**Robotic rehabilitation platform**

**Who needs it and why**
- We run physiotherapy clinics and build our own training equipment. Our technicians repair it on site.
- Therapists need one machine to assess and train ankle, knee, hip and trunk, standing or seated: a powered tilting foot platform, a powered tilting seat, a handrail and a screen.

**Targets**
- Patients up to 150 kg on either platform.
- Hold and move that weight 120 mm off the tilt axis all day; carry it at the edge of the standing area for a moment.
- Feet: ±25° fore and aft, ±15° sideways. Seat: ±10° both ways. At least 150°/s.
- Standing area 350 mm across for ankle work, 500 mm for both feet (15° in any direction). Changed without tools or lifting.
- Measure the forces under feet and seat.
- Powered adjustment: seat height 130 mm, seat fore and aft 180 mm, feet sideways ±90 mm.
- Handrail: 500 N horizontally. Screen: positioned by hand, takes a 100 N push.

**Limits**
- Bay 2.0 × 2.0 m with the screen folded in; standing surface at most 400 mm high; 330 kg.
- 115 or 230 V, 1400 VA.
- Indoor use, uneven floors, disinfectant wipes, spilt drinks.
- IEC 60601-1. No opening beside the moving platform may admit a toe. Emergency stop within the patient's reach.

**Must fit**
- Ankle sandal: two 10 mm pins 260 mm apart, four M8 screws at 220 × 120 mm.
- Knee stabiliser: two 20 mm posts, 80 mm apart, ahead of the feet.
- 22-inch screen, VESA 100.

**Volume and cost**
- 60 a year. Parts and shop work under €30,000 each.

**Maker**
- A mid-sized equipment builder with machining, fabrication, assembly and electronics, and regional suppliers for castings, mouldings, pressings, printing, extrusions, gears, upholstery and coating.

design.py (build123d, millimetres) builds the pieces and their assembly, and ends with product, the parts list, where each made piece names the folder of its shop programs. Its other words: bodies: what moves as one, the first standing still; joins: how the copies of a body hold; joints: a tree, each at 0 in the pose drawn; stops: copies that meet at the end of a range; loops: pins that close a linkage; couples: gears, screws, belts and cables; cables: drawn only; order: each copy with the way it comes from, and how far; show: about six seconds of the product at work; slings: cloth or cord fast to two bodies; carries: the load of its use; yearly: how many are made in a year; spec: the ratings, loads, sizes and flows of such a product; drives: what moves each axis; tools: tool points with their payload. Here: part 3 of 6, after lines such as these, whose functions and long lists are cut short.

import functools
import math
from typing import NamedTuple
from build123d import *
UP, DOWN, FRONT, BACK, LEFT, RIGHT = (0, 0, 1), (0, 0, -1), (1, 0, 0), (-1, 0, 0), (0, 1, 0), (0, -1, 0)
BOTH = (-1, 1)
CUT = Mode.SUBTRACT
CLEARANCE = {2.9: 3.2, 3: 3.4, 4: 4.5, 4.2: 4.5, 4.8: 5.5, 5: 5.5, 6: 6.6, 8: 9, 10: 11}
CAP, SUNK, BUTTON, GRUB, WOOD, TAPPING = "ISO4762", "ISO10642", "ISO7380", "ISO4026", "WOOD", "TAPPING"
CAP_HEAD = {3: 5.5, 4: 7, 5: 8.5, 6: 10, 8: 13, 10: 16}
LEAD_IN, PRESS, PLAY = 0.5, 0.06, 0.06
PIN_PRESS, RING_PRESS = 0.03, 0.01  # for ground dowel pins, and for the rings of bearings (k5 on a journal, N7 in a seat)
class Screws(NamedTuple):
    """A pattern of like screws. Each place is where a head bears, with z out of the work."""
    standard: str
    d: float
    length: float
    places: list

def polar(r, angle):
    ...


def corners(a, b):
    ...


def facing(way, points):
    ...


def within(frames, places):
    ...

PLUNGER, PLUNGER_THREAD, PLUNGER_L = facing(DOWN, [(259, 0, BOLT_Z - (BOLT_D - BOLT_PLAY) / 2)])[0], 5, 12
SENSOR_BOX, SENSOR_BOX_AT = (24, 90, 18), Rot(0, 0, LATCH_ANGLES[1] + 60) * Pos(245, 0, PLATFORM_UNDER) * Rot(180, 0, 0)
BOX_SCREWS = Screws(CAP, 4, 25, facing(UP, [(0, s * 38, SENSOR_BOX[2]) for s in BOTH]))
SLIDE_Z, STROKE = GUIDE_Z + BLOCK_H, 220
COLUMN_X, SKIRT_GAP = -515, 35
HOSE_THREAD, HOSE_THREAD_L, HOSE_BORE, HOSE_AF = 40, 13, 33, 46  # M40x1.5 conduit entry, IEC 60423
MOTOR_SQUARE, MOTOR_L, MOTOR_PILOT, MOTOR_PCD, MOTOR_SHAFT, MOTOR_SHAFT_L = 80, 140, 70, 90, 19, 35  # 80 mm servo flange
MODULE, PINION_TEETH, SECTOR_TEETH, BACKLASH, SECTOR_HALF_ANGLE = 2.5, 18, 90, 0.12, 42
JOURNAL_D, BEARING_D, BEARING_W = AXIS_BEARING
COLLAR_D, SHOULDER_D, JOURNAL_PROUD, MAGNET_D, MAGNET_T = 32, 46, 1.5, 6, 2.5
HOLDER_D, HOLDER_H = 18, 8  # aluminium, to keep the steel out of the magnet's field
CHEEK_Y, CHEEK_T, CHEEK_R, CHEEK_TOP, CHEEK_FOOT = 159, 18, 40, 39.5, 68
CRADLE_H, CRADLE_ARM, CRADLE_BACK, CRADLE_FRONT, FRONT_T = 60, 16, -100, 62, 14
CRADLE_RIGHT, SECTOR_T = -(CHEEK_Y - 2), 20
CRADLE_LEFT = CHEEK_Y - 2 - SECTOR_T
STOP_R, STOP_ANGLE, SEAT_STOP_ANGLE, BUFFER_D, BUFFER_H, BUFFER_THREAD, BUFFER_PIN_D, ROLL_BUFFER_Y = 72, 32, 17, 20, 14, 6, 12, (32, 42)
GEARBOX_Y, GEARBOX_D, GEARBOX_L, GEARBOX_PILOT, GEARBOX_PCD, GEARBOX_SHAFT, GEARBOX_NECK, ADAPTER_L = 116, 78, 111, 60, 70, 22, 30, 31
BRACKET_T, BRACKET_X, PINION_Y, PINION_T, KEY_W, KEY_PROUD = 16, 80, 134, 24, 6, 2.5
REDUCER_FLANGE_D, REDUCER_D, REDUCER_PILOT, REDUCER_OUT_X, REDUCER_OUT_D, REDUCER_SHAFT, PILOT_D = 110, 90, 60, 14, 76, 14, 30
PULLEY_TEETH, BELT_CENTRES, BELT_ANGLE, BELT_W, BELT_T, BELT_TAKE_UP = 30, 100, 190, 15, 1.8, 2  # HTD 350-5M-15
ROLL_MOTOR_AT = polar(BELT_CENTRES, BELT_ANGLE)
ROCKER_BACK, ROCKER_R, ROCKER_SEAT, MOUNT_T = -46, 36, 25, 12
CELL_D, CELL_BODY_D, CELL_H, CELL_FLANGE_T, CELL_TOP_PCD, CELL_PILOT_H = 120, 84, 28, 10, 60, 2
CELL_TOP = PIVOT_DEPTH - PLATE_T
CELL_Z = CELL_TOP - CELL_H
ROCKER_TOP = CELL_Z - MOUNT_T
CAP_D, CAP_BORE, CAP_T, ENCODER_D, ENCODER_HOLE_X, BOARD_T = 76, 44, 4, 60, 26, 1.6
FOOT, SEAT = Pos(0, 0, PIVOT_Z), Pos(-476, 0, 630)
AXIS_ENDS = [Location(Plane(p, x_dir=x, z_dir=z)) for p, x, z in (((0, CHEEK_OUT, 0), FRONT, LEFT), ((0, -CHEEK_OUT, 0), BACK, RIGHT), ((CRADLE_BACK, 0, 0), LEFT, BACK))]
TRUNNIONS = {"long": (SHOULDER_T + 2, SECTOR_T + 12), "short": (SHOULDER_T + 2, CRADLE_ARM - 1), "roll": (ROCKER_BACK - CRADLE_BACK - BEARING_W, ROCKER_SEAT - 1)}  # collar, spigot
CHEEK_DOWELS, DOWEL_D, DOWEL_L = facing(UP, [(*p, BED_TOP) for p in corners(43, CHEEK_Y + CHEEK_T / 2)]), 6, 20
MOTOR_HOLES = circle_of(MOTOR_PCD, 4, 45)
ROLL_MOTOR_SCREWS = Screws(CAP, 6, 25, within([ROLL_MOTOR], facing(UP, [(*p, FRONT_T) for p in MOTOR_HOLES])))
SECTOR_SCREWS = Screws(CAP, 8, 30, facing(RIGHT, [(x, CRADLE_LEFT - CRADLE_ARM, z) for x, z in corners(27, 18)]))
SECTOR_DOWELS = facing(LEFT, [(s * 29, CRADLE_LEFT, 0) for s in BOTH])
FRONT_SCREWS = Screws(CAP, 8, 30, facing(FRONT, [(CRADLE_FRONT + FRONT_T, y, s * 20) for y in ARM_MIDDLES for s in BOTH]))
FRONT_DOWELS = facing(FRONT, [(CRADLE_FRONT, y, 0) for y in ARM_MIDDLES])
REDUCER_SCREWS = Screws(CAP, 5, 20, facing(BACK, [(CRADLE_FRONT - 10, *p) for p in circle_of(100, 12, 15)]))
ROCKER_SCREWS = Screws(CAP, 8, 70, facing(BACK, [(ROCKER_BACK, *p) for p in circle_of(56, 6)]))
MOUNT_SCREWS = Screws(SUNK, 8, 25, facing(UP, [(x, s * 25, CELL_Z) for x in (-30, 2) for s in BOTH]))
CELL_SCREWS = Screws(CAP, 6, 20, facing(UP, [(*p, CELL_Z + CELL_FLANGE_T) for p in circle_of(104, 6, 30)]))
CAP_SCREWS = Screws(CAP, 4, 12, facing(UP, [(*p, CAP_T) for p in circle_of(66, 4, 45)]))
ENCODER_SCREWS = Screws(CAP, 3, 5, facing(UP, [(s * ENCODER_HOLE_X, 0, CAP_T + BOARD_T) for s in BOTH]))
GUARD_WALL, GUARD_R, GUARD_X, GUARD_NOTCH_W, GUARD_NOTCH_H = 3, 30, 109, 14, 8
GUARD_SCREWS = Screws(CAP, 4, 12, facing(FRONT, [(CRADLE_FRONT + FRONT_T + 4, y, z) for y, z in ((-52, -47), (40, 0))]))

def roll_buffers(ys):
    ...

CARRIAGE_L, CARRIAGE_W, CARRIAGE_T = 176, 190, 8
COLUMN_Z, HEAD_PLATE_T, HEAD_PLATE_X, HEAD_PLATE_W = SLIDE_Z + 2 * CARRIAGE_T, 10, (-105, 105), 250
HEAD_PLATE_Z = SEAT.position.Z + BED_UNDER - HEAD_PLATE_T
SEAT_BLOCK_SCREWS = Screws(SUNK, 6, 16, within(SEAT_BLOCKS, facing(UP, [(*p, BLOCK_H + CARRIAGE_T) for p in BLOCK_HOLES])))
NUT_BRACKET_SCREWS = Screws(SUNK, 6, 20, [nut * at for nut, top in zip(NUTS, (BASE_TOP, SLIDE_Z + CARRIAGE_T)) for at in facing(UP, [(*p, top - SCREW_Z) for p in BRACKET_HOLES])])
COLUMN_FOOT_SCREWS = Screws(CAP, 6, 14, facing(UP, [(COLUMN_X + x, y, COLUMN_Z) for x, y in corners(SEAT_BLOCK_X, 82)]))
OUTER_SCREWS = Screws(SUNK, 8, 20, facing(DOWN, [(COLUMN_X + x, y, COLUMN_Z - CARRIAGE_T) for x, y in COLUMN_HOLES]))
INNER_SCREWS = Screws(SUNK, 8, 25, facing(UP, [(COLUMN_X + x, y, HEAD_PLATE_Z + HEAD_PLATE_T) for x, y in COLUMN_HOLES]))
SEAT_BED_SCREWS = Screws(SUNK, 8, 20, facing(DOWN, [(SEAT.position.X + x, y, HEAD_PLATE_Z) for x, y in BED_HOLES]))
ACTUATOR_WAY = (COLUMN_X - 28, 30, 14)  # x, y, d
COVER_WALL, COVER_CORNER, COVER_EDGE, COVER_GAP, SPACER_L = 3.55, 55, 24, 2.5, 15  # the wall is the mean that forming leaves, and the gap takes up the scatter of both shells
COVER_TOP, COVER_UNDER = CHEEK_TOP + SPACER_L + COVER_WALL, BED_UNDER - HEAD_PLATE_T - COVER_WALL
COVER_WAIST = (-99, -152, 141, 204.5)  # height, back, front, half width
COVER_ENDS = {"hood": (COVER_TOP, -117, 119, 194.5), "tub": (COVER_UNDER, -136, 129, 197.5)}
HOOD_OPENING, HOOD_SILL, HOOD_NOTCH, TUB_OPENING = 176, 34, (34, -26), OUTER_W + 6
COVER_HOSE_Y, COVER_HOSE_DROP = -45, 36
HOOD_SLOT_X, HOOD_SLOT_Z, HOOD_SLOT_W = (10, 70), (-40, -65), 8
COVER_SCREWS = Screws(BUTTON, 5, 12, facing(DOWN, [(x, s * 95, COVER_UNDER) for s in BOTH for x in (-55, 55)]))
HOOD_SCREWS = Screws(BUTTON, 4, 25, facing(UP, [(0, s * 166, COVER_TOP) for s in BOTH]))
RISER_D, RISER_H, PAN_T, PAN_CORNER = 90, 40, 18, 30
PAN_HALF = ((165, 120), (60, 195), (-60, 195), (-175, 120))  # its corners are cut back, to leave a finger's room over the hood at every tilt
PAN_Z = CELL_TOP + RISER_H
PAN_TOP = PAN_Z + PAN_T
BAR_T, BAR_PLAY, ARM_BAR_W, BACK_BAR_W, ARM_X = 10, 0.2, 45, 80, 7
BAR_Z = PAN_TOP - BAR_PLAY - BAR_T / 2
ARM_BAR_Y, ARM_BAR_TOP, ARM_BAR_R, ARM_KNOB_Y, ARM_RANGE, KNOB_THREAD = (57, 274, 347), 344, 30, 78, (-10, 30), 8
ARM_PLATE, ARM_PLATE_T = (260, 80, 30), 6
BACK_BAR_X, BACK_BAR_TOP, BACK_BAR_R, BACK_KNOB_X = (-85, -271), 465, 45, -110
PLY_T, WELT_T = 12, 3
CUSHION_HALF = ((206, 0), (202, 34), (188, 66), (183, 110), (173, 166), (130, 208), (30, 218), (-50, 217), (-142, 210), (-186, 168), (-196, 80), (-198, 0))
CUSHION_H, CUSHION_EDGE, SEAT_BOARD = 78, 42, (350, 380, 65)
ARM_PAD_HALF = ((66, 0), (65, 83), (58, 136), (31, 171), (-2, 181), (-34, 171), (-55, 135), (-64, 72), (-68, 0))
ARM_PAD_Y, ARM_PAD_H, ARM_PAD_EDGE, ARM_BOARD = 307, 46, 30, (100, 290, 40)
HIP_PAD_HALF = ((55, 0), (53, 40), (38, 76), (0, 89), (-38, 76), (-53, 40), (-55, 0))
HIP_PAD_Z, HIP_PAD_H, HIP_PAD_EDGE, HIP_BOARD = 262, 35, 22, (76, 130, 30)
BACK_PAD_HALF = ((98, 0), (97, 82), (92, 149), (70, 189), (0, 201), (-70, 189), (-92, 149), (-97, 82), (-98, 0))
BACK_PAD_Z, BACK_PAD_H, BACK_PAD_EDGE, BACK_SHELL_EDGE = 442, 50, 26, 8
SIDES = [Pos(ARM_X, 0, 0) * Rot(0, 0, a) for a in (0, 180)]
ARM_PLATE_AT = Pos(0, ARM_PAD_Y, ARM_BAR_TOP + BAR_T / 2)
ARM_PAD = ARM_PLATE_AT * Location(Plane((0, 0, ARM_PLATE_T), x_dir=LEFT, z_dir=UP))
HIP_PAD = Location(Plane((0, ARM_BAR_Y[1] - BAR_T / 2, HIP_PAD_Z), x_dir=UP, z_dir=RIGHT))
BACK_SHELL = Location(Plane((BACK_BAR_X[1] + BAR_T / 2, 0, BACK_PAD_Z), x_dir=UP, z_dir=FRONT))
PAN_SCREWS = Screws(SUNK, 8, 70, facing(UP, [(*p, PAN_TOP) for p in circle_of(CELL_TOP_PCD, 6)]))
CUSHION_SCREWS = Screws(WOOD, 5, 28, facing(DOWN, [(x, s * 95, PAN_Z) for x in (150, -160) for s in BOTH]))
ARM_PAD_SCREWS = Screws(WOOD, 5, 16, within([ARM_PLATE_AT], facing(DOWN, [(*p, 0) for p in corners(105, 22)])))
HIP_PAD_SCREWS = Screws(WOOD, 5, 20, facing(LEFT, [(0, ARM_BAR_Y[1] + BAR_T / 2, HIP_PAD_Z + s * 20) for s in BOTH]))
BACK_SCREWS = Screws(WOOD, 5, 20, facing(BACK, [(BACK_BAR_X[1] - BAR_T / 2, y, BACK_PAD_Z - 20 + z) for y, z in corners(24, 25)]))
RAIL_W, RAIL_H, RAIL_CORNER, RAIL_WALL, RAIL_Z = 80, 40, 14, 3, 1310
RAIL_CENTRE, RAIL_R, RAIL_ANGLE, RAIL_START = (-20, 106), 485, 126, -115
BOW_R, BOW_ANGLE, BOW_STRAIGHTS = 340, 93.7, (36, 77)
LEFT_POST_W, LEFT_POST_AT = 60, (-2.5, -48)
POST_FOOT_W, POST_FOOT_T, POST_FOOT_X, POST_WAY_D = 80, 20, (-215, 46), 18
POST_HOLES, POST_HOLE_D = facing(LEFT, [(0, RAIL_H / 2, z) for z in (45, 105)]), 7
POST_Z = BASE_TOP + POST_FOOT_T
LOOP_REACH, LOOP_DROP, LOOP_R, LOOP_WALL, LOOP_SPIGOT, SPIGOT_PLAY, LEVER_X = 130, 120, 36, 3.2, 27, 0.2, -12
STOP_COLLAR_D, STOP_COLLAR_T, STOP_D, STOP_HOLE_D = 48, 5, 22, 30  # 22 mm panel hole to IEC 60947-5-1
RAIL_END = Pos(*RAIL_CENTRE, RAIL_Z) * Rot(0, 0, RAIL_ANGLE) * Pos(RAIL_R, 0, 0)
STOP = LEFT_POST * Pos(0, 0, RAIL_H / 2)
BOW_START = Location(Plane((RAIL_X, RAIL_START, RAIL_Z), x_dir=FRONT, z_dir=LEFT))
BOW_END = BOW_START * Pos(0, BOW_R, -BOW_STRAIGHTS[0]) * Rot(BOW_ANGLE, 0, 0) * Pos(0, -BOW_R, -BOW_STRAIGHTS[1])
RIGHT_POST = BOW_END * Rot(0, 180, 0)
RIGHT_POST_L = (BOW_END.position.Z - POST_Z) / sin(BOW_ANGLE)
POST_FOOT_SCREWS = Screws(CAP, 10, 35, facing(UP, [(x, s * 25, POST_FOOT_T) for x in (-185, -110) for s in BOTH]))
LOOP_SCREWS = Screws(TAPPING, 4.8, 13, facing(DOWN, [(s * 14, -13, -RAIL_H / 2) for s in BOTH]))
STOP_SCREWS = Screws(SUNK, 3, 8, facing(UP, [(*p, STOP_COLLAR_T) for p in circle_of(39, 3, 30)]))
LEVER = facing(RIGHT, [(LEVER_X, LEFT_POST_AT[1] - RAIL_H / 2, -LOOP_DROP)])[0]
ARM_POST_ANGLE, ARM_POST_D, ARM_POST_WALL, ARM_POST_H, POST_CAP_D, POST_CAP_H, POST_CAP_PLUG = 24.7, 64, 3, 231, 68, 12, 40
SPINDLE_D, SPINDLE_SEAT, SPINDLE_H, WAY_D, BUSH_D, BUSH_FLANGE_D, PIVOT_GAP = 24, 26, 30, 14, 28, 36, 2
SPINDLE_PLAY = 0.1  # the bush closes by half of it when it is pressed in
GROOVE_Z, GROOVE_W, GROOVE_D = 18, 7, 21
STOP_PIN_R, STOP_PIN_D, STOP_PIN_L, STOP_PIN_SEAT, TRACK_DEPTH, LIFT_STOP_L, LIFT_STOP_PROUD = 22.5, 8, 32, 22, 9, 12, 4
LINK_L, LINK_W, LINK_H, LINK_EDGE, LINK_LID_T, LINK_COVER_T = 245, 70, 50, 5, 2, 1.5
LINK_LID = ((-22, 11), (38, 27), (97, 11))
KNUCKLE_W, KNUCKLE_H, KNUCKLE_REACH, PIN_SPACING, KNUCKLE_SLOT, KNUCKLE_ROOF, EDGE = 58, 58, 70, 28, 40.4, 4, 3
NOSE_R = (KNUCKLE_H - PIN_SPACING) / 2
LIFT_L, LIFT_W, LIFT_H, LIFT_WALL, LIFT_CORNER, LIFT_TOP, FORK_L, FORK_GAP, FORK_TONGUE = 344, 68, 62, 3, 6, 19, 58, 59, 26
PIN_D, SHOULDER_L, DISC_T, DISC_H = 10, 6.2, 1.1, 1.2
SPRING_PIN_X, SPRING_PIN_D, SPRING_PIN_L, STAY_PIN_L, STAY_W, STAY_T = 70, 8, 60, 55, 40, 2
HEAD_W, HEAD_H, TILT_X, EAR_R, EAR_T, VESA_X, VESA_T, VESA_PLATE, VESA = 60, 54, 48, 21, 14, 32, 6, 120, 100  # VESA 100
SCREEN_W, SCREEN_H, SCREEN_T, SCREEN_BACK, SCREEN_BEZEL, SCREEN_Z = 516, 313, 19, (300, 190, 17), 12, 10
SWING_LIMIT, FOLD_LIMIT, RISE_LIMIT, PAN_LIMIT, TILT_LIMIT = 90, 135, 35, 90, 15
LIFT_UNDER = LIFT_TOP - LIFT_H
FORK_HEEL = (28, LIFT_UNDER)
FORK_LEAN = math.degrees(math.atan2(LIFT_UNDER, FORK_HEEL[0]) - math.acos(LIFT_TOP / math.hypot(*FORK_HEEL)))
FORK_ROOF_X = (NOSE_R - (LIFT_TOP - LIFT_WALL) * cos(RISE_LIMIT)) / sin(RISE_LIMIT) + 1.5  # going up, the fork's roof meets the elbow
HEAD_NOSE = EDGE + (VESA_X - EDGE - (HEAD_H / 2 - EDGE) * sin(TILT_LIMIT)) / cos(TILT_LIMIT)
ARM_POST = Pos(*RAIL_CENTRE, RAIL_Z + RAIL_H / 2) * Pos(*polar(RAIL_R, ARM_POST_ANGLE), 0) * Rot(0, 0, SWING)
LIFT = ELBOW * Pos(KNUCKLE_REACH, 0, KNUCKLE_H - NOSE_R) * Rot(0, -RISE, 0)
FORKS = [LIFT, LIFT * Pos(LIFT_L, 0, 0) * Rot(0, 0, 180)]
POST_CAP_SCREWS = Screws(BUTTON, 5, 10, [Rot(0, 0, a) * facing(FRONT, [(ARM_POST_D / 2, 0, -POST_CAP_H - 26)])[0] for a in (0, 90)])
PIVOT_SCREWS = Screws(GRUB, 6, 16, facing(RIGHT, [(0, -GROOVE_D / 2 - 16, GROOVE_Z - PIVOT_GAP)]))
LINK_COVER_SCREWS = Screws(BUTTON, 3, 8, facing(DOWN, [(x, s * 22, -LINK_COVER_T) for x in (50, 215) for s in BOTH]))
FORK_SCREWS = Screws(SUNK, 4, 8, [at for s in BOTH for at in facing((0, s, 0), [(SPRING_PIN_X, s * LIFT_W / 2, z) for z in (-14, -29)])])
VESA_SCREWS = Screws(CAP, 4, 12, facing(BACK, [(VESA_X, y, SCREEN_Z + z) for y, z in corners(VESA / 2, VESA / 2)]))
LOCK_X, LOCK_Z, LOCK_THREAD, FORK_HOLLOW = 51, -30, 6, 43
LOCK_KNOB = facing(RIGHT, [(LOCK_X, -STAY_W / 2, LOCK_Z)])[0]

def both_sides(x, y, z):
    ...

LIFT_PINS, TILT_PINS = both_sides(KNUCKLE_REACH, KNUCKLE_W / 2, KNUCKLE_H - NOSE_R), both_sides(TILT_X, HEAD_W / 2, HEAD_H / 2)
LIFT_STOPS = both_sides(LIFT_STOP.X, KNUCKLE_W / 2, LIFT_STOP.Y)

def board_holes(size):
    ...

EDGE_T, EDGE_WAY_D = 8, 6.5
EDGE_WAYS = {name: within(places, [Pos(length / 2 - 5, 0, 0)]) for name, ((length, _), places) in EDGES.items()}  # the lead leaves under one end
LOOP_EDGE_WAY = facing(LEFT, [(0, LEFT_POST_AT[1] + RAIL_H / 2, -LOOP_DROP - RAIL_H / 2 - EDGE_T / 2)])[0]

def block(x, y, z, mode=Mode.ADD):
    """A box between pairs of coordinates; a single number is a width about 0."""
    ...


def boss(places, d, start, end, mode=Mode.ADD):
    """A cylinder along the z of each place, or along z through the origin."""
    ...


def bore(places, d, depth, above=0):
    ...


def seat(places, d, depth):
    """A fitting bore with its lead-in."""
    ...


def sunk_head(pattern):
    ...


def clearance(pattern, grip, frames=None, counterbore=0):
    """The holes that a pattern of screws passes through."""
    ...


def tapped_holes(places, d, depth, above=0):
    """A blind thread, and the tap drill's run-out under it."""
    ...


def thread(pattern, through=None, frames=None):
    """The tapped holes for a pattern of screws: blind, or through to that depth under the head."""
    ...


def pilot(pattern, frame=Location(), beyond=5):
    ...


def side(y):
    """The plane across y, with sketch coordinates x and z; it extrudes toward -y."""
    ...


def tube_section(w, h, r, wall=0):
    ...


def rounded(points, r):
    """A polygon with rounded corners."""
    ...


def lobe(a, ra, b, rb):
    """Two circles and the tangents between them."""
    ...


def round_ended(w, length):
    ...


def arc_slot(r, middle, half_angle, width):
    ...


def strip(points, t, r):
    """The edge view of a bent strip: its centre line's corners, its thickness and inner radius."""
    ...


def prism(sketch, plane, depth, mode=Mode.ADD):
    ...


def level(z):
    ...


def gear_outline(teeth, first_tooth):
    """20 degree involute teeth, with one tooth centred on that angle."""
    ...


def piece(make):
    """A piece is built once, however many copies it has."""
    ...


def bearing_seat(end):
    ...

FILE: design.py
@piece
def make_cradle():
    with BuildPart() as cradle:
        with BuildSketch(level(-CRADLE_H / 2)):
            add(rounded([(CRADLE_BACK, CRADLE_RIGHT), (CRADLE_FRONT + 40, CRADLE_RIGHT), (CRADLE_FRONT + 40, CRADLE_LEFT), (CRADLE_BACK, CRADLE_LEFT)], 14))
            with Locations((CRADLE_FRONT, 0)):
                Rectangle(100, 400, align=(Align.MIN, Align.CENTER), mode=CUT)
            add(rounded([(CRADLE_BACK + CHEEK_T, CRADLE_RIGHT + CRADLE_ARM), (CRADLE_FRONT + 40, CRADLE_RIGHT + CRADLE_ARM),
                         (CRADLE_FRONT + 40, CRADLE_LEFT - CRADLE_ARM), (CRADLE_BACK + CHEEK_T, CRADLE_LEFT - CRADLE_ARM)], 9), mode=CUT)
        extrude(amount=CRADLE_H)
        bearing_seat(AXIS_ENDS[2])
        seat(facing(LEFT, [(0, CRADLE_LEFT, 0)]) + facing(RIGHT, [(0, CRADLE_RIGHT, 0)]), JOURNAL_D, CRADLE_ARM + 1)
        clearance(SECTOR_SCREWS, CRADLE_ARM)
        thread(FRONT_SCREWS)
        bore(FRONT_DOWELS + SECTOR_DOWELS, DOWEL_D - PIN_PRESS, DOWEL_L / 2 + 2)
        tapped_holes(roll_buffers(ROLL_BUFFER_Y), BUFFER_THREAD, 9)
    return cradle.part


@piece
def make_front_plate():
    high, low, right, left = CRADLE_H / 2, -60, CRADLE_RIGHT, CRADLE_LEFT
    with BuildPart() as plate:
        with BuildSketch(Plane.YZ.offset(CRADLE_FRONT)):
            add(rounded([(right, high), (right, -40), (right + 18, low), (35, low), (85, -high), (left, -high), (left, high), (70, high), (28, 57), (-28, 57), (-70, high)], 8))
            with Locations(ROLL_MOTOR_AT):  # the motor slides to tension the belt
                SlotCenterToCenter(BELT_TAKE_UP, MOTOR_PILOT + 0.2, rotation=BELT_ANGLE, mode=CUT)
                with Locations(*MOTOR_HOLES):
                    SlotCenterToCenter(BELT_TAKE_UP, CLEARANCE[ROLL_MOTOR_SCREWS.d], rotation=BELT_ANGLE, mode=CUT)
        extrude(amount=FRONT_T)
        seat(facing(BACK, [(CRADLE_FRONT, 0, 0)]), REDUCER_PILOT + PLAY, FRONT_T)
        thread(REDUCER_SCREWS, through=10 + FRONT_T)
        thread(GUARD_SCREWS, through=4 + FRONT_T)
        clearance(FRONT_SCREWS, FRONT_T)
        bore(FRONT_DOWELS, DOWEL_D + PLAY, 0, FRONT_T)
    return plate.part


@piece
def make_belt_guard():
    face = Plane.YZ.offset(CRADLE_FRONT + FRONT_T)
    outline = lambda r: lobe((0, 0), r, ROLL_MOTOR_AT, r)
    with BuildPart() as guard:
        prism(outline(GUARD_R + GUARD_WALL), face, GUARD_X - face.origin.X)
        for at in GUARD_SCREWS.places:
            y, z = at.position.Y, at.position.Z
            prism(lobe((y, z), 6, (y / 2, z / 2), 10), face, at.position.X - face.origin.X)
        prism(outline(GUARD_R), face, GUARD_X - face.origin.X - GUARD_WALL, CUT)
        clearance(GUARD_SCREWS, 4)
        for at in ROLL_MOTOR_SCREWS.places:
            if at.position.Y > ROLL_MOTOR_AT[0]:  # a notch straight through the wall, for each of the motor's two inner screws
                notch = Pos(at.position.Y, at.position.Z) * Rot(0, 0, BELT_ANGLE) * tube_section(GUARD_NOTCH_W, GUARD_R, 1)
                prism(notch, face, GUARD_NOTCH_H, CUT)
    return guard.part


@piece
def make_trunnion(which):
    """The origin is at its bearing's outer face; the encoder magnet's holder sits in its end, except in the long one."""
    collar, spigot = TRUNNIONS[which]
    r, seat_r, end = (JOURNAL_D + RING_PRESS) / 2, (JOURNAL_D + PRESS) / 2, -BEARING_W - collar - spigot
    with BuildPart() as trunnion:
        with BuildSketch(Plane.XZ):
            Polygon((0, JOURNAL_PROUD), (0, end), (seat_r - 1, end), (seat_r, end + 1), (seat_r, end + spigot), (COLLAR_D / 2, end + spigot),
                    (COLLAR_D / 2, -BEARING_W), (r, -BEARING_W), (r, JOURNAL_PROUD - 1), (r - 1, JOURNAL_PROUD), align=None)
        revolve(axis=Axis.Z)
        if which != "long":
            bore([Pos(0, 0, JOURNAL_PROUD)], HOLDER_D, HOLDER_H)
    return trunnion.part


@piece
def make_magnet_holder():
    with BuildPart() as holder:
        boss(None, HOLDER_D - PLAY, -HOLDER_H, 0)
        chamfer(holder.edges().sort_by(Axis.Z)[0], LEAD_IN)
        bore(None, MAGNET_D + 0.1, MAGNET_T)
    return holder.part


def sector_blank():
    tip = MODULE * (SECTOR_TEETH / 2 + 1)
    ends = [polar(r, -90 + s * SECTOR_HALF_ANGLE) for s in BOTH for r in (tip, tip - 12)]
    with BuildSketch() as blank:
        with BuildLine():
            ThreePointArc(ends[0], (0, -tip), ends[2])
            Polyline(ends[2], ends[3], (38, 22), (30, CRADLE_H / 2), (-30, CRADLE_H / 2), (-38, 22), ends[1], ends[0])
        make_face()
        add(arc_slot(STOP_R, -90, STOP_ANGLE - 1, BUFFER_D + 2), mode=CUT)
    return blank.sketch


@piece
def make_sector(toothed=True):
    face = side(CRADLE_LEFT + SECTOR_T)
    with BuildPart() as sector:
        prism(sector_blank(), face, SECTOR_T)
        if toothed:
            prism(gear_outline(SECTOR_TEETH, -90), face, SECTOR_T, Mode.INTERSECT)
        seat(facing(LEFT, [face.origin]), JOURNAL_D, SECTOR_T)
        thread(SECTOR_SCREWS, through=CRADLE_ARM + SECTOR_T)
        bore(SECTOR_DOWELS, DOWEL_D + PLAY, 0, SECTOR_T)
    return sector.part


@piece
def make_pinion():
    with BuildPart() as pinion:
        prism(gear_outline(PINION_TEETH, 0), level(0), PINION_T)
        seat(facing(DOWN, [(0, 0, 0)]), GEARBOX_SHAFT, PINION_T)
        block((0, GEARBOX_SHAFT / 2 + KEY_PROUD + 0.3), KEY_W, (0, PINION_T), CUT)  # DIN 6885 keyway
    return pinion.part


@piece
def make_rocker():
    with BuildPart() as rocker:
        with BuildSketch(Plane.YZ.offset(ROCKER_BACK)):
            Circle(ROCKER_R)
            Rectangle(2 * ROCKER_R, ROCKER_TOP, align=(Align.CENTER, Align.MIN))
        extrude(amount=REDUCER_OUT_X - ROCKER_BACK)
        boss(facing(FRONT, [(REDUCER_OUT_X, 0, 0)]), PILOT_D - PLAY, 0, 2)
        seat(facing(BACK, [(ROCKER_BACK, 0, 0)]), JOURNAL_D, ROCKER_SEAT)
        clearance(ROCKER_SCREWS, REDUCER_OUT_X - ROCKER_BACK)
        thread(MOUNT_SCREWS)
    return rocker.part


@piece
def make_mounting_plate():
    with BuildPart() as plate:
        with BuildSketch(level(ROCKER_TOP)) as outline:
            Circle(CELL_D / 2)
            Rectangle(-CRADLE_BACK, CELL_D, align=(Align.MAX, Align.CENTER))  # its tail meets the roll buffers
            fillet(outline.vertices().group_by(Axis.X)[0], 6)
        extrude(amount=MOUNT_T)
        clearance(MOUNT_SCREWS, MOUNT_T)
        thread(CELL_SCREWS, through=CELL_FLANGE_T + MOUNT_T)
        seat([Pos(0, 0, CELL_Z)], 20 + PLAY, MOUNT_T)
    return plate.part


@piece
def make_bearing_cap():
    with BuildPart() as cap:
        boss(None, CAP_D, 0, CAP_T)
        bore(None, CAP_BORE, 0, CAP_T)
        clearance(CAP_SCREWS, CAP_T)
        thread(ENCODER_SCREWS, through=BOARD_T + CAP_T)
    return cap.part


ENCODER_W = 30


@piece
def make_encoder_board():
    with BuildPart() as board:
        with BuildSketch():
            Rectangle(ENCODER_D + 2, ENCODER_W)
            with Locations(*[(s * ENCODER_HOLE_X, 0) for s in BOTH]):
                Circle(1.6, mode=CUT)
        extrude(amount=BOARD_T)
    return board.part


@piece
def make_board(size):
    with BuildPart() as board:
        with BuildSketch():
            Rectangle(*size)
            with Locations(*board_holes(size)):
                Circle(1.6, mode=CUT)
        extrude(amount=BOARD_T)
    return board.part


# ================================================================ carriage and column
def carriage_plate(z):
    prism(tube_section(CARRIAGE_L, CARRIAGE_W, 8), Plane((COLUMN_X, 0, z)), CARRIAGE_T)


@piece
def make_carriage():
    with BuildPart() as plate:
        carriage_plate(SLIDE_Z)
        clearance(SEAT_BLOCK_SCREWS, CARRIAGE_T)
        clearance(NUT_BRACKET_SCREWS, CARRIAGE_T)
        thread(COLUMN_FOOT_SCREWS, through=2 * CARRIAGE_T)
    return plate.part


@piece
def make_column_foot():
    with BuildPart() as plate:
        carriage_plate(SLIDE_Z + CARRIAGE_T)
        for pattern in (COLUMN_FOOT_SCREWS, OUTER_SCREWS):
            clearance(pattern, CARRIAGE_T)
    return plate.part


@piece
def make_head_plate():
    x = SEAT.position.X
    with BuildPart() as plate:
        prism(tube_section(HEAD_PLATE_X[1] - HEAD_PLATE_X[0], HEAD_PLATE_W, 14), Plane((x + sum(HEAD_PLATE_X) / 2, 0, HEAD_PLATE_Z)), HEAD_PLATE_T)
        for pattern in (INNER_SCREWS, SEAT_BED_SCREWS):
            clearance(pattern, HEAD_PLATE_T)
        thread(COVER_SCREWS, through=COVER_WALL + HEAD_PLATE_T, frames=[SEAT])
        bore([Pos(*ACTUATOR_WAY[:2], HEAD_PLATE_Z + HEAD_PLATE_T)], ACTUATOR_WAY[2], HEAD_PLATE_T)
    return plate.part


# ================================================================ seat cover and chair
def cover_body(which, inset=0, beyond=0):
    """The hood's or the tub's shape, drawn in by inset, and carried on past the waist."""
    end = COVER_ENDS[which]
    out = math.copysign(1, end[0] - COVER_WAIST[0])
    rates = [(b - a) / abs(end[0] - COVER_WAIST[0]) for a, b in zip(COVER_WAIST, end)]
    with BuildPart() as body:
        for row, run in ((COVER_WAIST, -beyond), (end, -inset)):
            z, back, front, half = (v + rate * run + inward * inset * math.hypot(1, rate) for v, rate, inward in zip(row, rates, (0, 1, -1, -1)))
            with BuildSketch(level(z)), Locations(((back + front) / 2, 0)):
                Rectangle(front - back, 2 * half)
        loft(ruled=True)
        fillet(body.edges().filter_by(Plane.XY, reverse=True), COVER_CORNER - inset)
        fillet(body.edges().group_by(Axis.Z)[-1 if out > 0 else 0], COVER_EDGE - inset)
    return body.part


TUB_LEAN = math.degrees(math.atan2(COVER_ENDS["tub"][1] - COVER_WAIST[1], COVER_WAIST[0] - COVER_UNDER))
COVER_HOSE_AT = Pos(COVER_WAIST[1], COVER_HOSE_Y, COVER_WAIST[0]) * Rot(0, -90 - TUB_LEAN, 0) * Pos(-COVER_HOSE_DROP, 0, 0)


def hood_notch():
    half, z = HOOD_NOTCH
    return rounded([(-HOOD_OPENING / 2, HOOD_SILL + 15), (-half, z), (half, z), (HOOD_OPENING / 2, HOOD_SILL + 15), (0, HOOD_SILL + 50)], 12)


def hood_slots():
    return [lobe((HOOD_SLOT_X[0], z), HOOD_SLOT_W / 2, (HOOD_SLOT_X[1], z), HOOD_SLOT_W / 2) for z in HOOD_SLOT_Z]


@piece
def make_seat_hood():
    """The saddle over the seat's drive."""
    with BuildPart() as hood:
        add(cover_body("hood", beyond=-COVER_GAP))
        add(cover_body("hood", COVER_WALL, 1), mode=CUT)
        block(4 * COVER_WAIST[2], HOOD_OPENING, (HOOD_SILL, COVER_TOP + 1), CUT)
        prism(hood_notch(), Plane.YZ, COVER_WAIST[1], CUT)
        for slot in hood_slots():
            prism(slot, side(COVER_WAIST[3]), 2 * COVER_WAIST[3], CUT)
        clearance(HOOD_SCREWS, COVER_WALL)
    return hood.part


def tub_opening():
    return Pos(COLUMN_X - SEAT.position.X, 0) * tube_section(TUB_OPENING, TUB_OPENING, 15)


@piece
def make_seat_tub():
    with BuildPart() as tub:
        add(cover_body("tub"))
        add(cover_body("tub", COVER_WALL, 1), mode=CUT)
        prism(tub_opening(), level(COVER_UNDER), COVER_EDGE, CUT)
        bore([COVER_HOSE_AT], HOSE_THREAD + 0.5, COVER_WALL + 1, 1)
        bore(within([SEAT.inverse()], EDGE_WAYS["Tub edge"]), EDGE_WAY_D, COVER_WALL + 1)
        clearance(COVER_SCREWS, COVER_WALL)
    return tub.part


@piece
def make_seat_riser():
    with BuildPart() as riser:
        boss(None, RISER_D, CELL_TOP, PAN_Z)
        seat(facing(DOWN, [(0, 0, CELL_TOP)]), PILOT_D + PLAY, RISER_H)
        bore(PAN_SCREWS.places, CLEARANCE[PAN_SCREWS.d], PAN_SCREWS.length)
    return riser.part


@piece
def make_seat_pan():
    """The arm and back bars lie in its channels, and knobs draw them down"""
    deep = BAR_T + BAR_PLAY
    with BuildPart() as pan:
        with BuildSketch(level(PAN_Z)):
            add(rounded([*PAN_HALF, *((x, -y) for x, y in PAN_HALF[::-1])], PAN_CORNER))
            with Locations(*[(x + ARM_X / 2, y) for x, y in corners(86, 94)]):
                RectangleRounded(76, 64, 20, mode=CUT)
        extrude(amount=PAN_T)
        for hand in SIDES:
            top = Plane(hand).offset(PAN_TOP)
            prism(Pos(0, ARM_BAR_Y[0] + 80) * tube_section(ARM_BAR_W + 2 * BAR_PLAY, 2 * (80 - ARM_RANGE[0] + 10), 9), top, -deep, CUT)
            prism(lobe((0, ARM_KNOB_Y + ARM_RANGE[0] + 0.5), 4.5, (0, ARM_KNOB_Y + ARM_RANGE[1] - 0.5), 4.5), top, -PAN_T, CUT)
        prism(Pos(BACK_BAR_X[0] - 80, 0) * tube_section(180, BACK_BAR_W + 2 * BAR_PLAY, 9), level(PAN_TOP), -deep, CUT)
        bore([Pos(BACK_KNOB_X, 0, PAN_TOP)], CLEARANCE[KNOB_THREAD], PAN_T)
        clearance(PAN_SCREWS, PAN_T)
        clearance(CUSHION_SCREWS, PAN_T)
    return pan.part


ARM_BAR_LINE = [(ARM_BAR_Y[0], BAR_Z), (ARM_BAR_Y[1], BAR_Z), (ARM_BAR_Y[1], ARM_BAR_TOP), (ARM_BAR_Y[2], ARM_BAR_TOP)]
BACK_BAR_LINE = [(BACK_BAR_X[0], BAR_Z), (BACK_BAR_X[1], BAR_Z), (BACK_BAR_X[1], BACK_BAR_TOP)]


@piece
def make_arm_bar():
    with BuildPart() as bar:
        prism(strip(ARM_BAR_LINE, BAR_T, ARM_BAR_R - BAR_T / 2), Plane.YZ.offset(-ARM_BAR_W / 2), ARM_BAR_W)
        bore([Pos(0, ARM_KNOB_Y, PAN_TOP)], KNOB_THREAD, PAN_T)
        clearance(HIP_PAD_SCREWS, BAR_T)
    return bar.part


@piece
def make_arm_plate():
    """Welded across the bar, it bears the pad from end to end"""
    with BuildPart() as plate:
        prism(tube_section(*ARM_PLATE), level(0), ARM_PLATE_T)
        clearance(ARM_PAD_SCREWS, ARM_PLATE_T, [ARM_PLATE_AT.inverse()])
    return plate.part


@piece
def make_back_bar():
    with BuildPart() as bar:
        prism(strip(BACK_BAR_LINE, BAR_T, BACK_BAR_R - BAR_T / 2), side(BACK_BAR_W / 2), BACK_BAR_W)
        bore([Pos(BACK_KNOB_X, 0, PAN_TOP)], KNOB_THREAD, PAN_T)
        clearance(BACK_SCREWS, BAR_T)
    return bar.part


def pad_outline(half, inset):
    """A smooth outline through the points of one half and their mirror images, drawn in by inset."""
    a, b = (half[0][0] - half[-1][0]) / 2, max(y for _, y in half)
    points = [*half, *((x, -y) for x, y in half[-2:0:-1])]
    steps = [0]
    for p, q in zip(points, points[1:] + points[:1]):
        steps.append(steps[-1] + math.dist(p, q))
    drawn_in = [Vector(x * (1 - inset / a), y * (1 - inset / b)) for x, y in points + points[:1]]
    return Wire([Edge.make_spline(drawn_in, tangents=[(0, 1 - inset / b, 0)] * 2, parameters=steps, scale=False)])


PAD_WAIST, PAD_TUCK, PAD_SKIN = 14, 6, 1.2  # the widest line's height, how far the underside tucks in, and the cover's thickness
PADS = {  # outline, height, roll of the edge, and the board that is let in
    "seat": (CUSHION_HALF, CUSHION_H, CUSHION_EDGE, SEAT_BOARD), "arm": (ARM_PAD_HALF, ARM_PAD_H, ARM_PAD_EDGE, ARM_BOARD),
    "hip": (HIP_PAD_HALF, HIP_PAD_H, HIP_PAD_EDGE, HIP_BOARD), "back": (BACK_PAD_HALF, BACK_PAD_H, BACK_PAD_EDGE, None)}


def pad_body(which, inset=0):
    """Upholstery: tucked under, full at the waist, rolled over the edge and crowned."""
    half, height, edge, _ = PADS[which]
    crown = min(0.12 * height, 7)
    reach = min((half[0][0] - half[-1][0]) / 2, max(y for _, y in half))
    top = min(edge + 70, 0.8 * reach)
    with BuildLine() as profile:  # inset and height
        Spline((PAD_TUCK + inset, 0), (inset, PAD_WAIST), (edge + inset / 4, height - crown - inset), (top, height - inset),
               tangents=((-1, 1), (0, 1), (1, 2 * crown / (top - edge)), (1, 0.01)))
    rows = [profile.edge() @ (k / 17) for k in range(18)]
    return Solid.make_loft([Pos(0, 0, row.Y) * pad_outline(half, row.X) for row in rows])


@piece
def make_pad(which):
    """The foam under a cover"""
    board = PADS[which][3]
    with BuildPart() as foam:
        add(pad_body(which, PAD_SKIN))
        if board:
            with BuildSketch(level(-1)):
                RectangleRounded(board[0] + 1.6, board[1] + 1.6, board[2] + 0.8)
            extrude(amount=PLY_T + 1, taper=2, mode=CUT)
    return foam.part


@piece
def make_pad_cover(which):
    """Artificial leather, stretched over the foam and bonded to it."""
    with BuildPart() as cover:
        add(pad_body(which))
        add(pad_body(which, PAD_SKIN), mode=CUT)
    return cover.part


def pad_board(size, screws, frame):
    with BuildPart() as board:
        prism(tube_section(*size), level(0), PLY_T)
        pilot(screws, frame)
    return board.part


@piece
def make_seat_board():
    return pad_board(SEAT_BOARD, CUSHION_SCREWS, Pos(0, 0, PAN_TOP))

@piece
def make_arm_board():
    return pad_board(ARM_BOARD, ARM_PAD_SCREWS, ARM_PAD)


@piece
def make_hip_board():
    return pad_board(HIP_BOARD, HIP_PAD_SCREWS, HIP_PAD)


@piece
def make_back_shell():
    with BuildPart() as shell:
        prism(Face(pad_outline(BACK_PAD_HALF, 2)), level(0), PLY_T)
        fillet(shell.edges().group_by(Axis.Z)[0], BACK_SHELL_EDGE)
        pilot(BACK_SCREWS, BACK_SHELL)
    return shell.part


@piece
def make_back_welt():
    """Its edge is the seam between the back's cover and its shell."""
    with BuildPart() as welt:
        prism(Face(pad_outline(BACK_PAD_HALF, 0)), level(0), WELT_T)
    return welt.part


# ================================================================ handrail
RAIL_SECTION = (RAIL_W, RAIL_H, RAIL_CORNER, RAIL_WALL)


@piece
def make_handrail():
    with BuildPart() as rail:
        prism(tube_section(*RAIL_SECTION), Plane(BOW_START), RAIL_CENTRE[1] - RAIL_START)
        revolve(Plane(BOW_START).offset(RAIL_CENTRE[1] - RAIL_START) * tube_section(*RAIL_SECTION), Axis((*RAIL_CENTRE, 0), UP), RAIL_ANGLE)
        bore([STOP], STOP_HOLE_D, RAIL_WALL + 1)
        bore([STOP], POST_WAY_D, RAIL_H)
        thread(STOP_SCREWS, through=STOP_COLLAR_T + RAIL_WALL, frames=[STOP])
        bore([ARM_POST], POST_WAY_D, RAIL_WALL + 1)
        clearance(LOOP_SCREWS, RAIL_WALL, [RAIL_END])
    return rail.part


@piece
def make_bow():
    section = tube_section(*RAIL_SECTION)
    with BuildPart() as bow:
        prism(section, level(0), -BOW_STRAIGHTS[0])
        revolve(level(-BOW_STRAIGHTS[0]) * section, Axis((0, BOW_R, -BOW_STRAIGHTS[0]), FRONT), BOW_ANGLE)
        prism(section, Plane(BOW_START.inverse() * BOW_END), BOW_STRAIGHTS[1])
    return bow.part


@piece
def make_right_post():
    with BuildPart() as post:
        prism(tube_section(*RAIL_SECTION), level(0), RIGHT_POST_L + RAIL_H)
        split(bisect_by=Plane(RIGHT_POST.inverse() * Pos(0, 0, POST_Z)), keep=Keep.TOP)
        bore(POST_HOLES, POST_HOLE_D, RAIL_WALL + 1)
    return post.part


@piece
def make_left_post():
    with BuildPart() as post:
        prism(tube_section(LEFT_POST_W, RAIL_H, RAIL_CORNER, RAIL_WALL), level(-RAIL_H / 2), POST_Z - RAIL_Z + RAIL_H / 2)
        bore([Pos(*LEFT_POST_AT, 0).inverse() * LEVER], CLEARANCE[KNOB_THREAD], RAIL_H + 1, 1)
        bore([Pos(*LEFT_POST_AT, 0).inverse() * LOOP_EDGE_WAY], EDGE_WAY_D, RAIL_WALL + 1)
    return post.part


@piece
def make_post_foot():
    with BuildPart() as foot:
        prism(Pos(sum(POST_FOOT_X) / 2, 0) * tube_section(POST_FOOT_X[1] - POST_FOOT_X[0], POST_FOOT_W, 20), level(0), POST_FOOT_T)
        clearance(POST_FOOT_SCREWS, POST_FOOT_T)
        bore(None, POST_WAY_D, 0, POST_FOOT_T)
    return foot.part


INSERT_D, INSERT_L = 9, 12


@piece
def make_loop():
    """The grip at the rail's seat end; the origin is the rail's end."""
    post = LEFT_POST_AT[1] + RAIL_H / 2
    less = RAIL_WALL + SPIGOT_PLAY
    with BuildPart() as loop:
        for inset, start, end, mode in ((0, 0, post, Mode.ADD), (LOOP_WALL, 5, post + 5, CUT)):
            with BuildLine(Plane.YZ) as path:
                FilletPolyline((start, 0), (LOOP_REACH, 0), (LOOP_REACH, -LOOP_DROP), (end, -LOOP_DROP), radius=LOOP_R)
            with BuildSketch(side(start)):
                RectangleRounded(RAIL_W - 2 * inset, RAIL_H - 2 * inset, RAIL_CORNER - inset)
            sweep(path=path.line, mode=mode)
        prism(tube_section(RAIL_W - 2 * less - 2, RAIL_H - 2 * less, RAIL_CORNER - less), side(0), LOOP_SPIGOT)
        prism(Pos(0, 3.5) * tube_section(RAIL_W - 16, RAIL_H - 19, 8), side(6), LOOP_SPIGOT + 6, CUT)  # the powder runs out here
        pilot(LOOP_SCREWS, beyond=2)
        mouth = [LEVER * Pos(0, 0, -RAIL_H)]
        boss(mouth, 22, -18, 0)
        bore(mouth, INSERT_D, INSERT_L)
        bore(mouth, KNOB_THREAD + 0.4, 22)
    return loop.part


@piece
def make_stop_collar():
    with BuildPart() as collar:
        boss(None, STOP_COLLAR_D, 0, STOP_COLLAR_T)
        chamfer(collar.edges().sort_by(Axis.Z)[-1], 0.8)
        bore(None, STOP_D + 0.3, 0, STOP_COLLAR_T)
        clearance(STOP_SCREWS, STOP_COLLAR_T)
    return collar.part


# ================================================================ screen arm
@piece
def make_arm_post():
    with BuildPart() as post:
        boss(None, ARM_POST_D, 0, ARM_POST_H)
        bore(None, ARM_POST_D - 2 * ARM_POST_WALL, 0, ARM_POST_H)
        clearance(POST_CAP_SCREWS, ARM_POST_WALL, [Pos(0, 0, ARM_POST_H + POST_CAP_H)])
    return post.part


def spindle_seat(at, pin):
    seat([at], SPINDLE_D, SPINDLE_SEAT)
    bore([pin], STOP_PIN_D - PIN_PRESS, STOP_PIN_SEAT + 1)


def bush_seat(limit):
    """In the underside of a turning link: the bush's seat, the friction screw and the stop pin's track."""
    seat(facing(DOWN, [(0, 0, 0)]), BUSH_D, SPINDLE_H - PIVOT_GAP)
    bore(facing(RIGHT, [(0, 0, GROOVE_Z - PIVOT_GAP)]), PIVOT_SCREWS.d, 0, LINK_W)
    prism(arc_slot(STOP_PIN_R, 180, limit - 0.5, STOP_PIN_D + 0.4), level(0), TRACK_DEPTH, CUT)


@piece
def make_post_cap():
    plug, end = ARM_POST_D / 2 - ARM_POST_WALL - 0.15, -POST_CAP_H - POST_CAP_PLUG
    with BuildPart() as cap:
        with BuildSketch(Plane.XZ):
            Polygon((WAY_D / 2, 0), (WAY_D / 2, end), (plug - 1, end), (plug, end + 1), (plug, -POST_CAP_H), (POST_CAP_D / 2, -POST_CAP_H), (POST_CAP_D / 2, -1.5), (POST_CAP_D / 2 - 1.5, 0), align=None)
        revolve(axis=Axis.Z)
        spindle_seat(Location(), Pos(-STOP_PIN_R, 0, 0))
        thread(POST_CAP_SCREWS)
    return cap.part


@piece
def make_spindle():
    """Hollow for the screen's cable; the friction screw bears in its groove"""
    seat_r, r = (SPINDLE_D + PRESS) / 2, (SPINDLE_D - SPINDLE_PLAY) / 2
    low, high = GROOVE_Z - GROOVE_W / 2, GROOVE_Z + GROOVE_W / 2
    with BuildPart() as spindle:
        with BuildSketch(Plane.XZ):
            Polygon((WAY_D / 2, -SPINDLE_SEAT), (seat_r - 1, -SPINDLE_SEAT), (seat_r, 1 - SPINDLE_SEAT), (seat_r, -1), (r, -0.5), (r, low), (GROOVE_D / 2, low), (GROOVE_D / 2, high),
                    (r, high), (r, SPINDLE_H - 1.5), (r - 1, SPINDLE_H - 0.5), (WAY_D / 2, SPINDLE_H - 0.5), align=None)
        revolve(axis=Axis.Z)
    return spindle.part


@piece
def make_bush():
    """Its flange is the pivot's friction washer"""
    r = (BUSH_D + PRESS) / 2
    with BuildPart() as bush:
        with BuildSketch(Plane.XZ):
            Polygon((SPINDLE_D / 2 + LEAD_IN, 0), (BUSH_FLANGE_D / 2, 0), (BUSH_FLANGE_D / 2, PIVOT_GAP), (r, PIVOT_GAP), (r, SPINDLE_H - 1), (r - LEAD_IN, SPINDLE_H - LEAD_IN),
                    (SPINDLE_D / 2, SPINDLE_H - LEAD_IN), (SPINDLE_D / 2, LEAD_IN), align=None)
        revolve(axis=Axis.Z)
        bore(facing(RIGHT, [(0, 0, GROOVE_Z)]), CLEARANCE[PIVOT_SCREWS.d], 0, BUSH_D)
    return bush.part


def link_lid_outline(gap):
    (x0, y0), (x1, y1), (x2, y2) = LINK_LID
    half = [(x0 - gap, y0 + gap), (x1, y1 + gap), (x2 + gap, y2 + gap)]
    return rounded([(x, -y) for x, y in half] + half[::-1], 7 + gap)


@piece
def make_link():
    with BuildPart() as link:
        prism(lobe((0, 0), LINK_W / 2, (LINK_L, 0), LINK_W / 2), level(0), LINK_H)
        fillet(link.edges().group_by(Axis.Z)[-1], LINK_EDGE)
        prism(link_lid_outline(0.6), level(LINK_H), -LINK_LID_T, CUT)
        prism(lobe((0, 0), 9, (75, 0), 9), level(SPINDLE_H - PIVOT_GAP), LINK_H, CUT)  # cable way under the lid
        prism(Pos(130, 0) * tube_section(140, 56, 12), level(0), LINK_H - 8, CUT)
        prism(lobe((180, 0), 9, (LINK_L, 0), 9), level(0), LINK_H - SPINDLE_SEAT, CUT)
        bush_seat(SWING_LIMIT)
        spindle_seat(Pos(LINK_L, 0, LINK_H), Pos(LINK_L - STOP_PIN_R, 0, LINK_H))
        thread(LINK_COVER_SCREWS)
    return link.part


@piece
def make_link_lid():
    with BuildPart() as lid:
        prism(link_lid_outline(0), level(LINK_H), -LINK_LID_T)
    return lid.part


@piece
def make_link_cover():
    with BuildPart() as cover:
        prism(Pos(152, 0) * tube_section(222, 62, 12), level(0), -LINK_COVER_T)
        clearance(LINK_COVER_SCREWS, LINK_COVER_T)
    return cover.part


@piece
def make_knuckle(which):
    """The elbow turns on a spindle; the wrist carries one."""
    nose, slot = KNUCKLE_REACH + NOSE_R, 44
    way_z = KNUCKLE_H - 20 if which == "elbow" else 20
    with BuildPart() as knuckle:
        prism(round_ended(KNUCKLE_W, nose), level(0), KNUCKLE_H)
        fillet(knuckle.edges().filter_by(Axis.Y).group_by(Axis.X)[-1], NOSE_R)
        prism(Pos(slot + 40, 0) * tube_section(80, KNUCKLE_SLOT, 9), level(0), KNUCKLE_H - KNUCKLE_ROOF, CUT)
        prism(Pos(KNUCKLE_REACH + 44, 0) * tube_section(80, KNUCKLE_SLOT, 4), level(0), KNUCKLE_H, CUT)
        bore(LIFT_PINS, 8, KNUCKLE_W / 2)
        bore(facing(LEFT, [(KNUCKLE_REACH, KNUCKLE_W / 2, NOSE_R)]), SPRING_PIN_D - PIN_PRESS, KNUCKLE_W)
        bore(facing(FRONT, [(slot, 0, way_z)]), WAY_D, slot, 1)
        if which == "elbow":
            bush_seat(FOLD_LIMIT)
            bore(LIFT_STOPS, STOP_PIN_D - PIN_PRESS, KNUCKLE_W / 2)
            bore(None, WAY_D + 4, 0, way_z + 10)
        else:
            spindle_seat(Pos(0, 0, KNUCKLE_H), Pos(STOP_PIN_R, 0, KNUCKLE_H))
            bore([Pos(0, 0, KNUCKLE_H)], WAY_D + 4, KNUCKLE_H - way_z + 10)
    return knuckle.part


@piece
def make_fork():
    """One end of the lifting link; the origin is on its pivot."""
    inside = LIFT_W - 2 * LIFT_WALL - 0.3
    with BuildPart() as fork:
        with BuildSketch(Plane.XZ):
            with BuildLine():
                Polyline(polar(LIFT_TOP, FORK_LEAN), FORK_HEEL, (FORK_L, LIFT_UNDER), (FORK_L, LIFT_TOP), (0, LIFT_TOP))
                ThreePointArc((0, LIFT_TOP), (-LIFT_TOP, 0), polar(LIFT_TOP, FORK_LEAN))
            make_face()
        extrude(amount=LIFT_W / 2, both=True)
        fillet([e for face in fork.faces().filter_by(Axis.Y) for e in face.edges() if e.center().X < FORK_L - 1], EDGE)
        block((FORK_L, FORK_L + FORK_TONGUE), inside, (LIFT_UNDER + 7, LIFT_TOP - 7))
        prism(tube_section(2 * FORK_HOLLOW, FORK_GAP, 9), level(LIFT_UNDER), LIFT_H - LIFT_WALL, CUT)
        block((0, 2 * FORK_L), inside - 10, (LIFT_UNDER, LIFT_TOP - LIFT_WALL), CUT)
        prism(Pos(FORK_ROOF_X - 30, 0) * tube_section(60, FORK_GAP, 3), level(0), LIFT_TOP, CUT)
        prism(Pos(32, 0) * tube_section(18, 18, 2.5), level(LIFT_TOP), -0.5, CUT)
        bore(facing(LEFT, [(0, LIFT_W / 2, 0)]), PIN_D + PLAY, LIFT_W)
        bore(facing(LEFT, [(SPRING_PIN_X, LIFT_W / 2, 0)]), SPRING_PIN_D - PIN_PRESS, LIFT_W)
        thread(FORK_SCREWS, through=FORK_SCREWS.length + 1)
        bore([LOCK_KNOB], LOCK_THREAD, LIFT_W, LIFT_W / 2)
    return fork.part


@piece
def make_lift_tube():
    with BuildPart() as tube:
        prism(Pos(0, LIFT_TOP - LIFT_H / 2) * tube_section(LIFT_W, LIFT_H, LIFT_CORNER, LIFT_WALL), Plane.YZ.offset(FORK_L), LIFT_L - 2 * FORK_L)
        clearance(FORK_SCREWS, LIFT_WALL, [Location(), LIFT.inverse() * FORKS[1]])
    return tube.part


STAY_EYE_R, STAY_WEB_X = 7, 24
STAY_LINE = [(s * (STAY_W - STAY_T) / 2, z) for s, z in ((-1, STAY_EYE_R), (-1, -STAY_EYE_R - 1.5 * STAY_T), (1, -STAY_EYE_R - 1.5 * STAY_T), (1, STAY_EYE_R))]


def stay_flange():
    with BuildSketch() as flange:
        add(lobe((0, 0), STAY_EYE_R, (LIFT_L, 0), STAY_EYE_R))
        with Locations((0, 0), (LIFT_L, 0)):
            Circle((SPRING_PIN_D + 0.2) / 2, mode=CUT)
    return flange.sketch


@piece
def make_stay():
    """The parallelogram's lower bar, which keeps the screen upright"""
    with BuildPart() as stay:
        prism(strip(STAY_LINE, STAY_T, STAY_T), Plane.YZ.offset(STAY_WEB_X), LIFT_L - 2 * STAY_WEB_X)
        for face in (STAY_W / 2, STAY_T - STAY_W / 2):
            prism(stay_flange(), side(face), STAY_T)
    return stay.part


HEAD_WAY_Z = HEAD_H - 15


@piece
def make_head():
    with BuildPart() as head:
        prism(round_ended(HEAD_W, TILT_X + HEAD_NOSE), level(0), HEAD_H)
        fillet(head.edges().group_by(Axis.Z)[-1] + head.edges().group_by(Axis.Z)[0], EDGE)
        bush_seat(PAN_LIMIT)
        bore(None, WAY_D + 4, 0, HEAD_WAY_Z + 9)
        bore(facing(FRONT, [(0, 0, HEAD_WAY_Z)]), WAY_D, 0, 2 * TILT_X)
        tapped_holes(TILT_PINS, 8, 11)
    return head.part


WASHER_T = 1


@piece
def make_tilt_bracket():
    ear = HEAD_W / 2 + WASHER_T
    with BuildPart() as bracket:
        prism(Pos(0, SCREEN_Z) * tube_section(VESA_PLATE, VESA_PLATE, 10), Plane.YZ.offset(VESA_X), VESA_T)
        for face in (ear + EAR_T, -ear):
            prism(round_ended(2 * EAR_R, VESA_X), side(face), EAR_T)
        bore(facing(LEFT, [(0, VESA_PLATE / 2, 0)]), PIN_D + PLAY, VESA_PLATE)
        bore(both_sides(0, HEAD_W / 2 + SHOULDER_L - DISC_H, 0), 22, 0, EAR_T)
        clearance(VESA_SCREWS, VESA_T)
        bore(facing(BACK, [(VESA_X, 0, SCREEN_Z)]), 24, VESA_T)
    return bracket.part


@piece
def make_friction_washer():
    with BuildPart() as washer:
        boss(None, 2 * EAR_R - 4, 0, WASHER_T)
        bore(None, PIN_D + 0.4, 0, WASHER_T)
    return washer.part


# ================================================================ bought parts, to their catalogue sizes
@piece
def screw(standard, d, length):
    with BuildPart() as part:
        boss(None, d, -length, 0)
        top = 0
        if standard == CAP:
            top = d
            boss(None, CAP_HEAD[d], 0, top)
        elif standard == TAPPING:
            top = 0.83 * d
            boss(None, 1.9 * d, 0, top)
            chamfer(part.edges().sort_by(Axis.Z)[-1], 0.32 * d)
            chamfer(part.edges().sort_by(Axis.Z)[0], 0.39 * d)
        elif standard == BUTTON:
            top, r = 0.55 * d, {6: 5.25}.get(d, 0.95 * d)
            with BuildSketch(Plane.XZ):
                with BuildLine():
                    Polyline((0.4 * d, top), (0, top), (0, 0), (r, 0), (r, 0.08 * d))
                    RadiusArc((r, 0.08 * d), (0.4 * d, top), -d)
                make_face()
            revolve(axis=Axis.Z)
        elif standard in (SUNK, WOOD):
            r = sunk_head(Screws(standard, d, length, [])) / 2
            Cone(0, r, r, align=(Align.CENTER, Align.CENTER, Align.MAX))
        with BuildSketch(level(top)):
            RegularPolygon((0.4 if standard == CAP else 0.28) * d, 6, major_radius=False)
        extrude(amount=-0.4 * d, mode=CUT)
    return part.part


@piece
def sleeve(d, inner, start, end):
    """A ring, washer, pin or magnet."""
    with BuildPart() as part:
        boss(None, d, start, end)
        if inner:
            boss(None, inner, start, end, CUT)
    return part.part


def bearing_ring(size, outer):
    d, outside, width = size
    race = d + 0.32 * (outside - d)
    return sleeve(outside, race + 0.4, 0, width) if outer else sleeve(race, d, 0, width)


def dowel(d, length):
    return sleeve(d, 0, 0, length)


@piece
def spring_plunger():
    """Drawn with its ball pushed back; the origin is the ball's tip."""
    with BuildPart() as plunger:
        boss(None, PLUNGER_THREAD, 0.6, PLUNGER_L)
        with Locations((0, 0, 1.5)):
            Sphere(1.5)
        with BuildSketch(level(PLUNGER_L)):
            RegularPolygon(1.25, 6, major_radius=False)
        extrude(amount=-2, mode=CUT)
    return plunger.part


@piece
def sensor_box():
    with BuildPart() as box:
        prism(tube_section(*SENSOR_BOX[:2], 4), level(0), SENSOR_BOX[2])
        clearance(BOX_SCREWS, SENSOR_BOX[2])
    return box.part
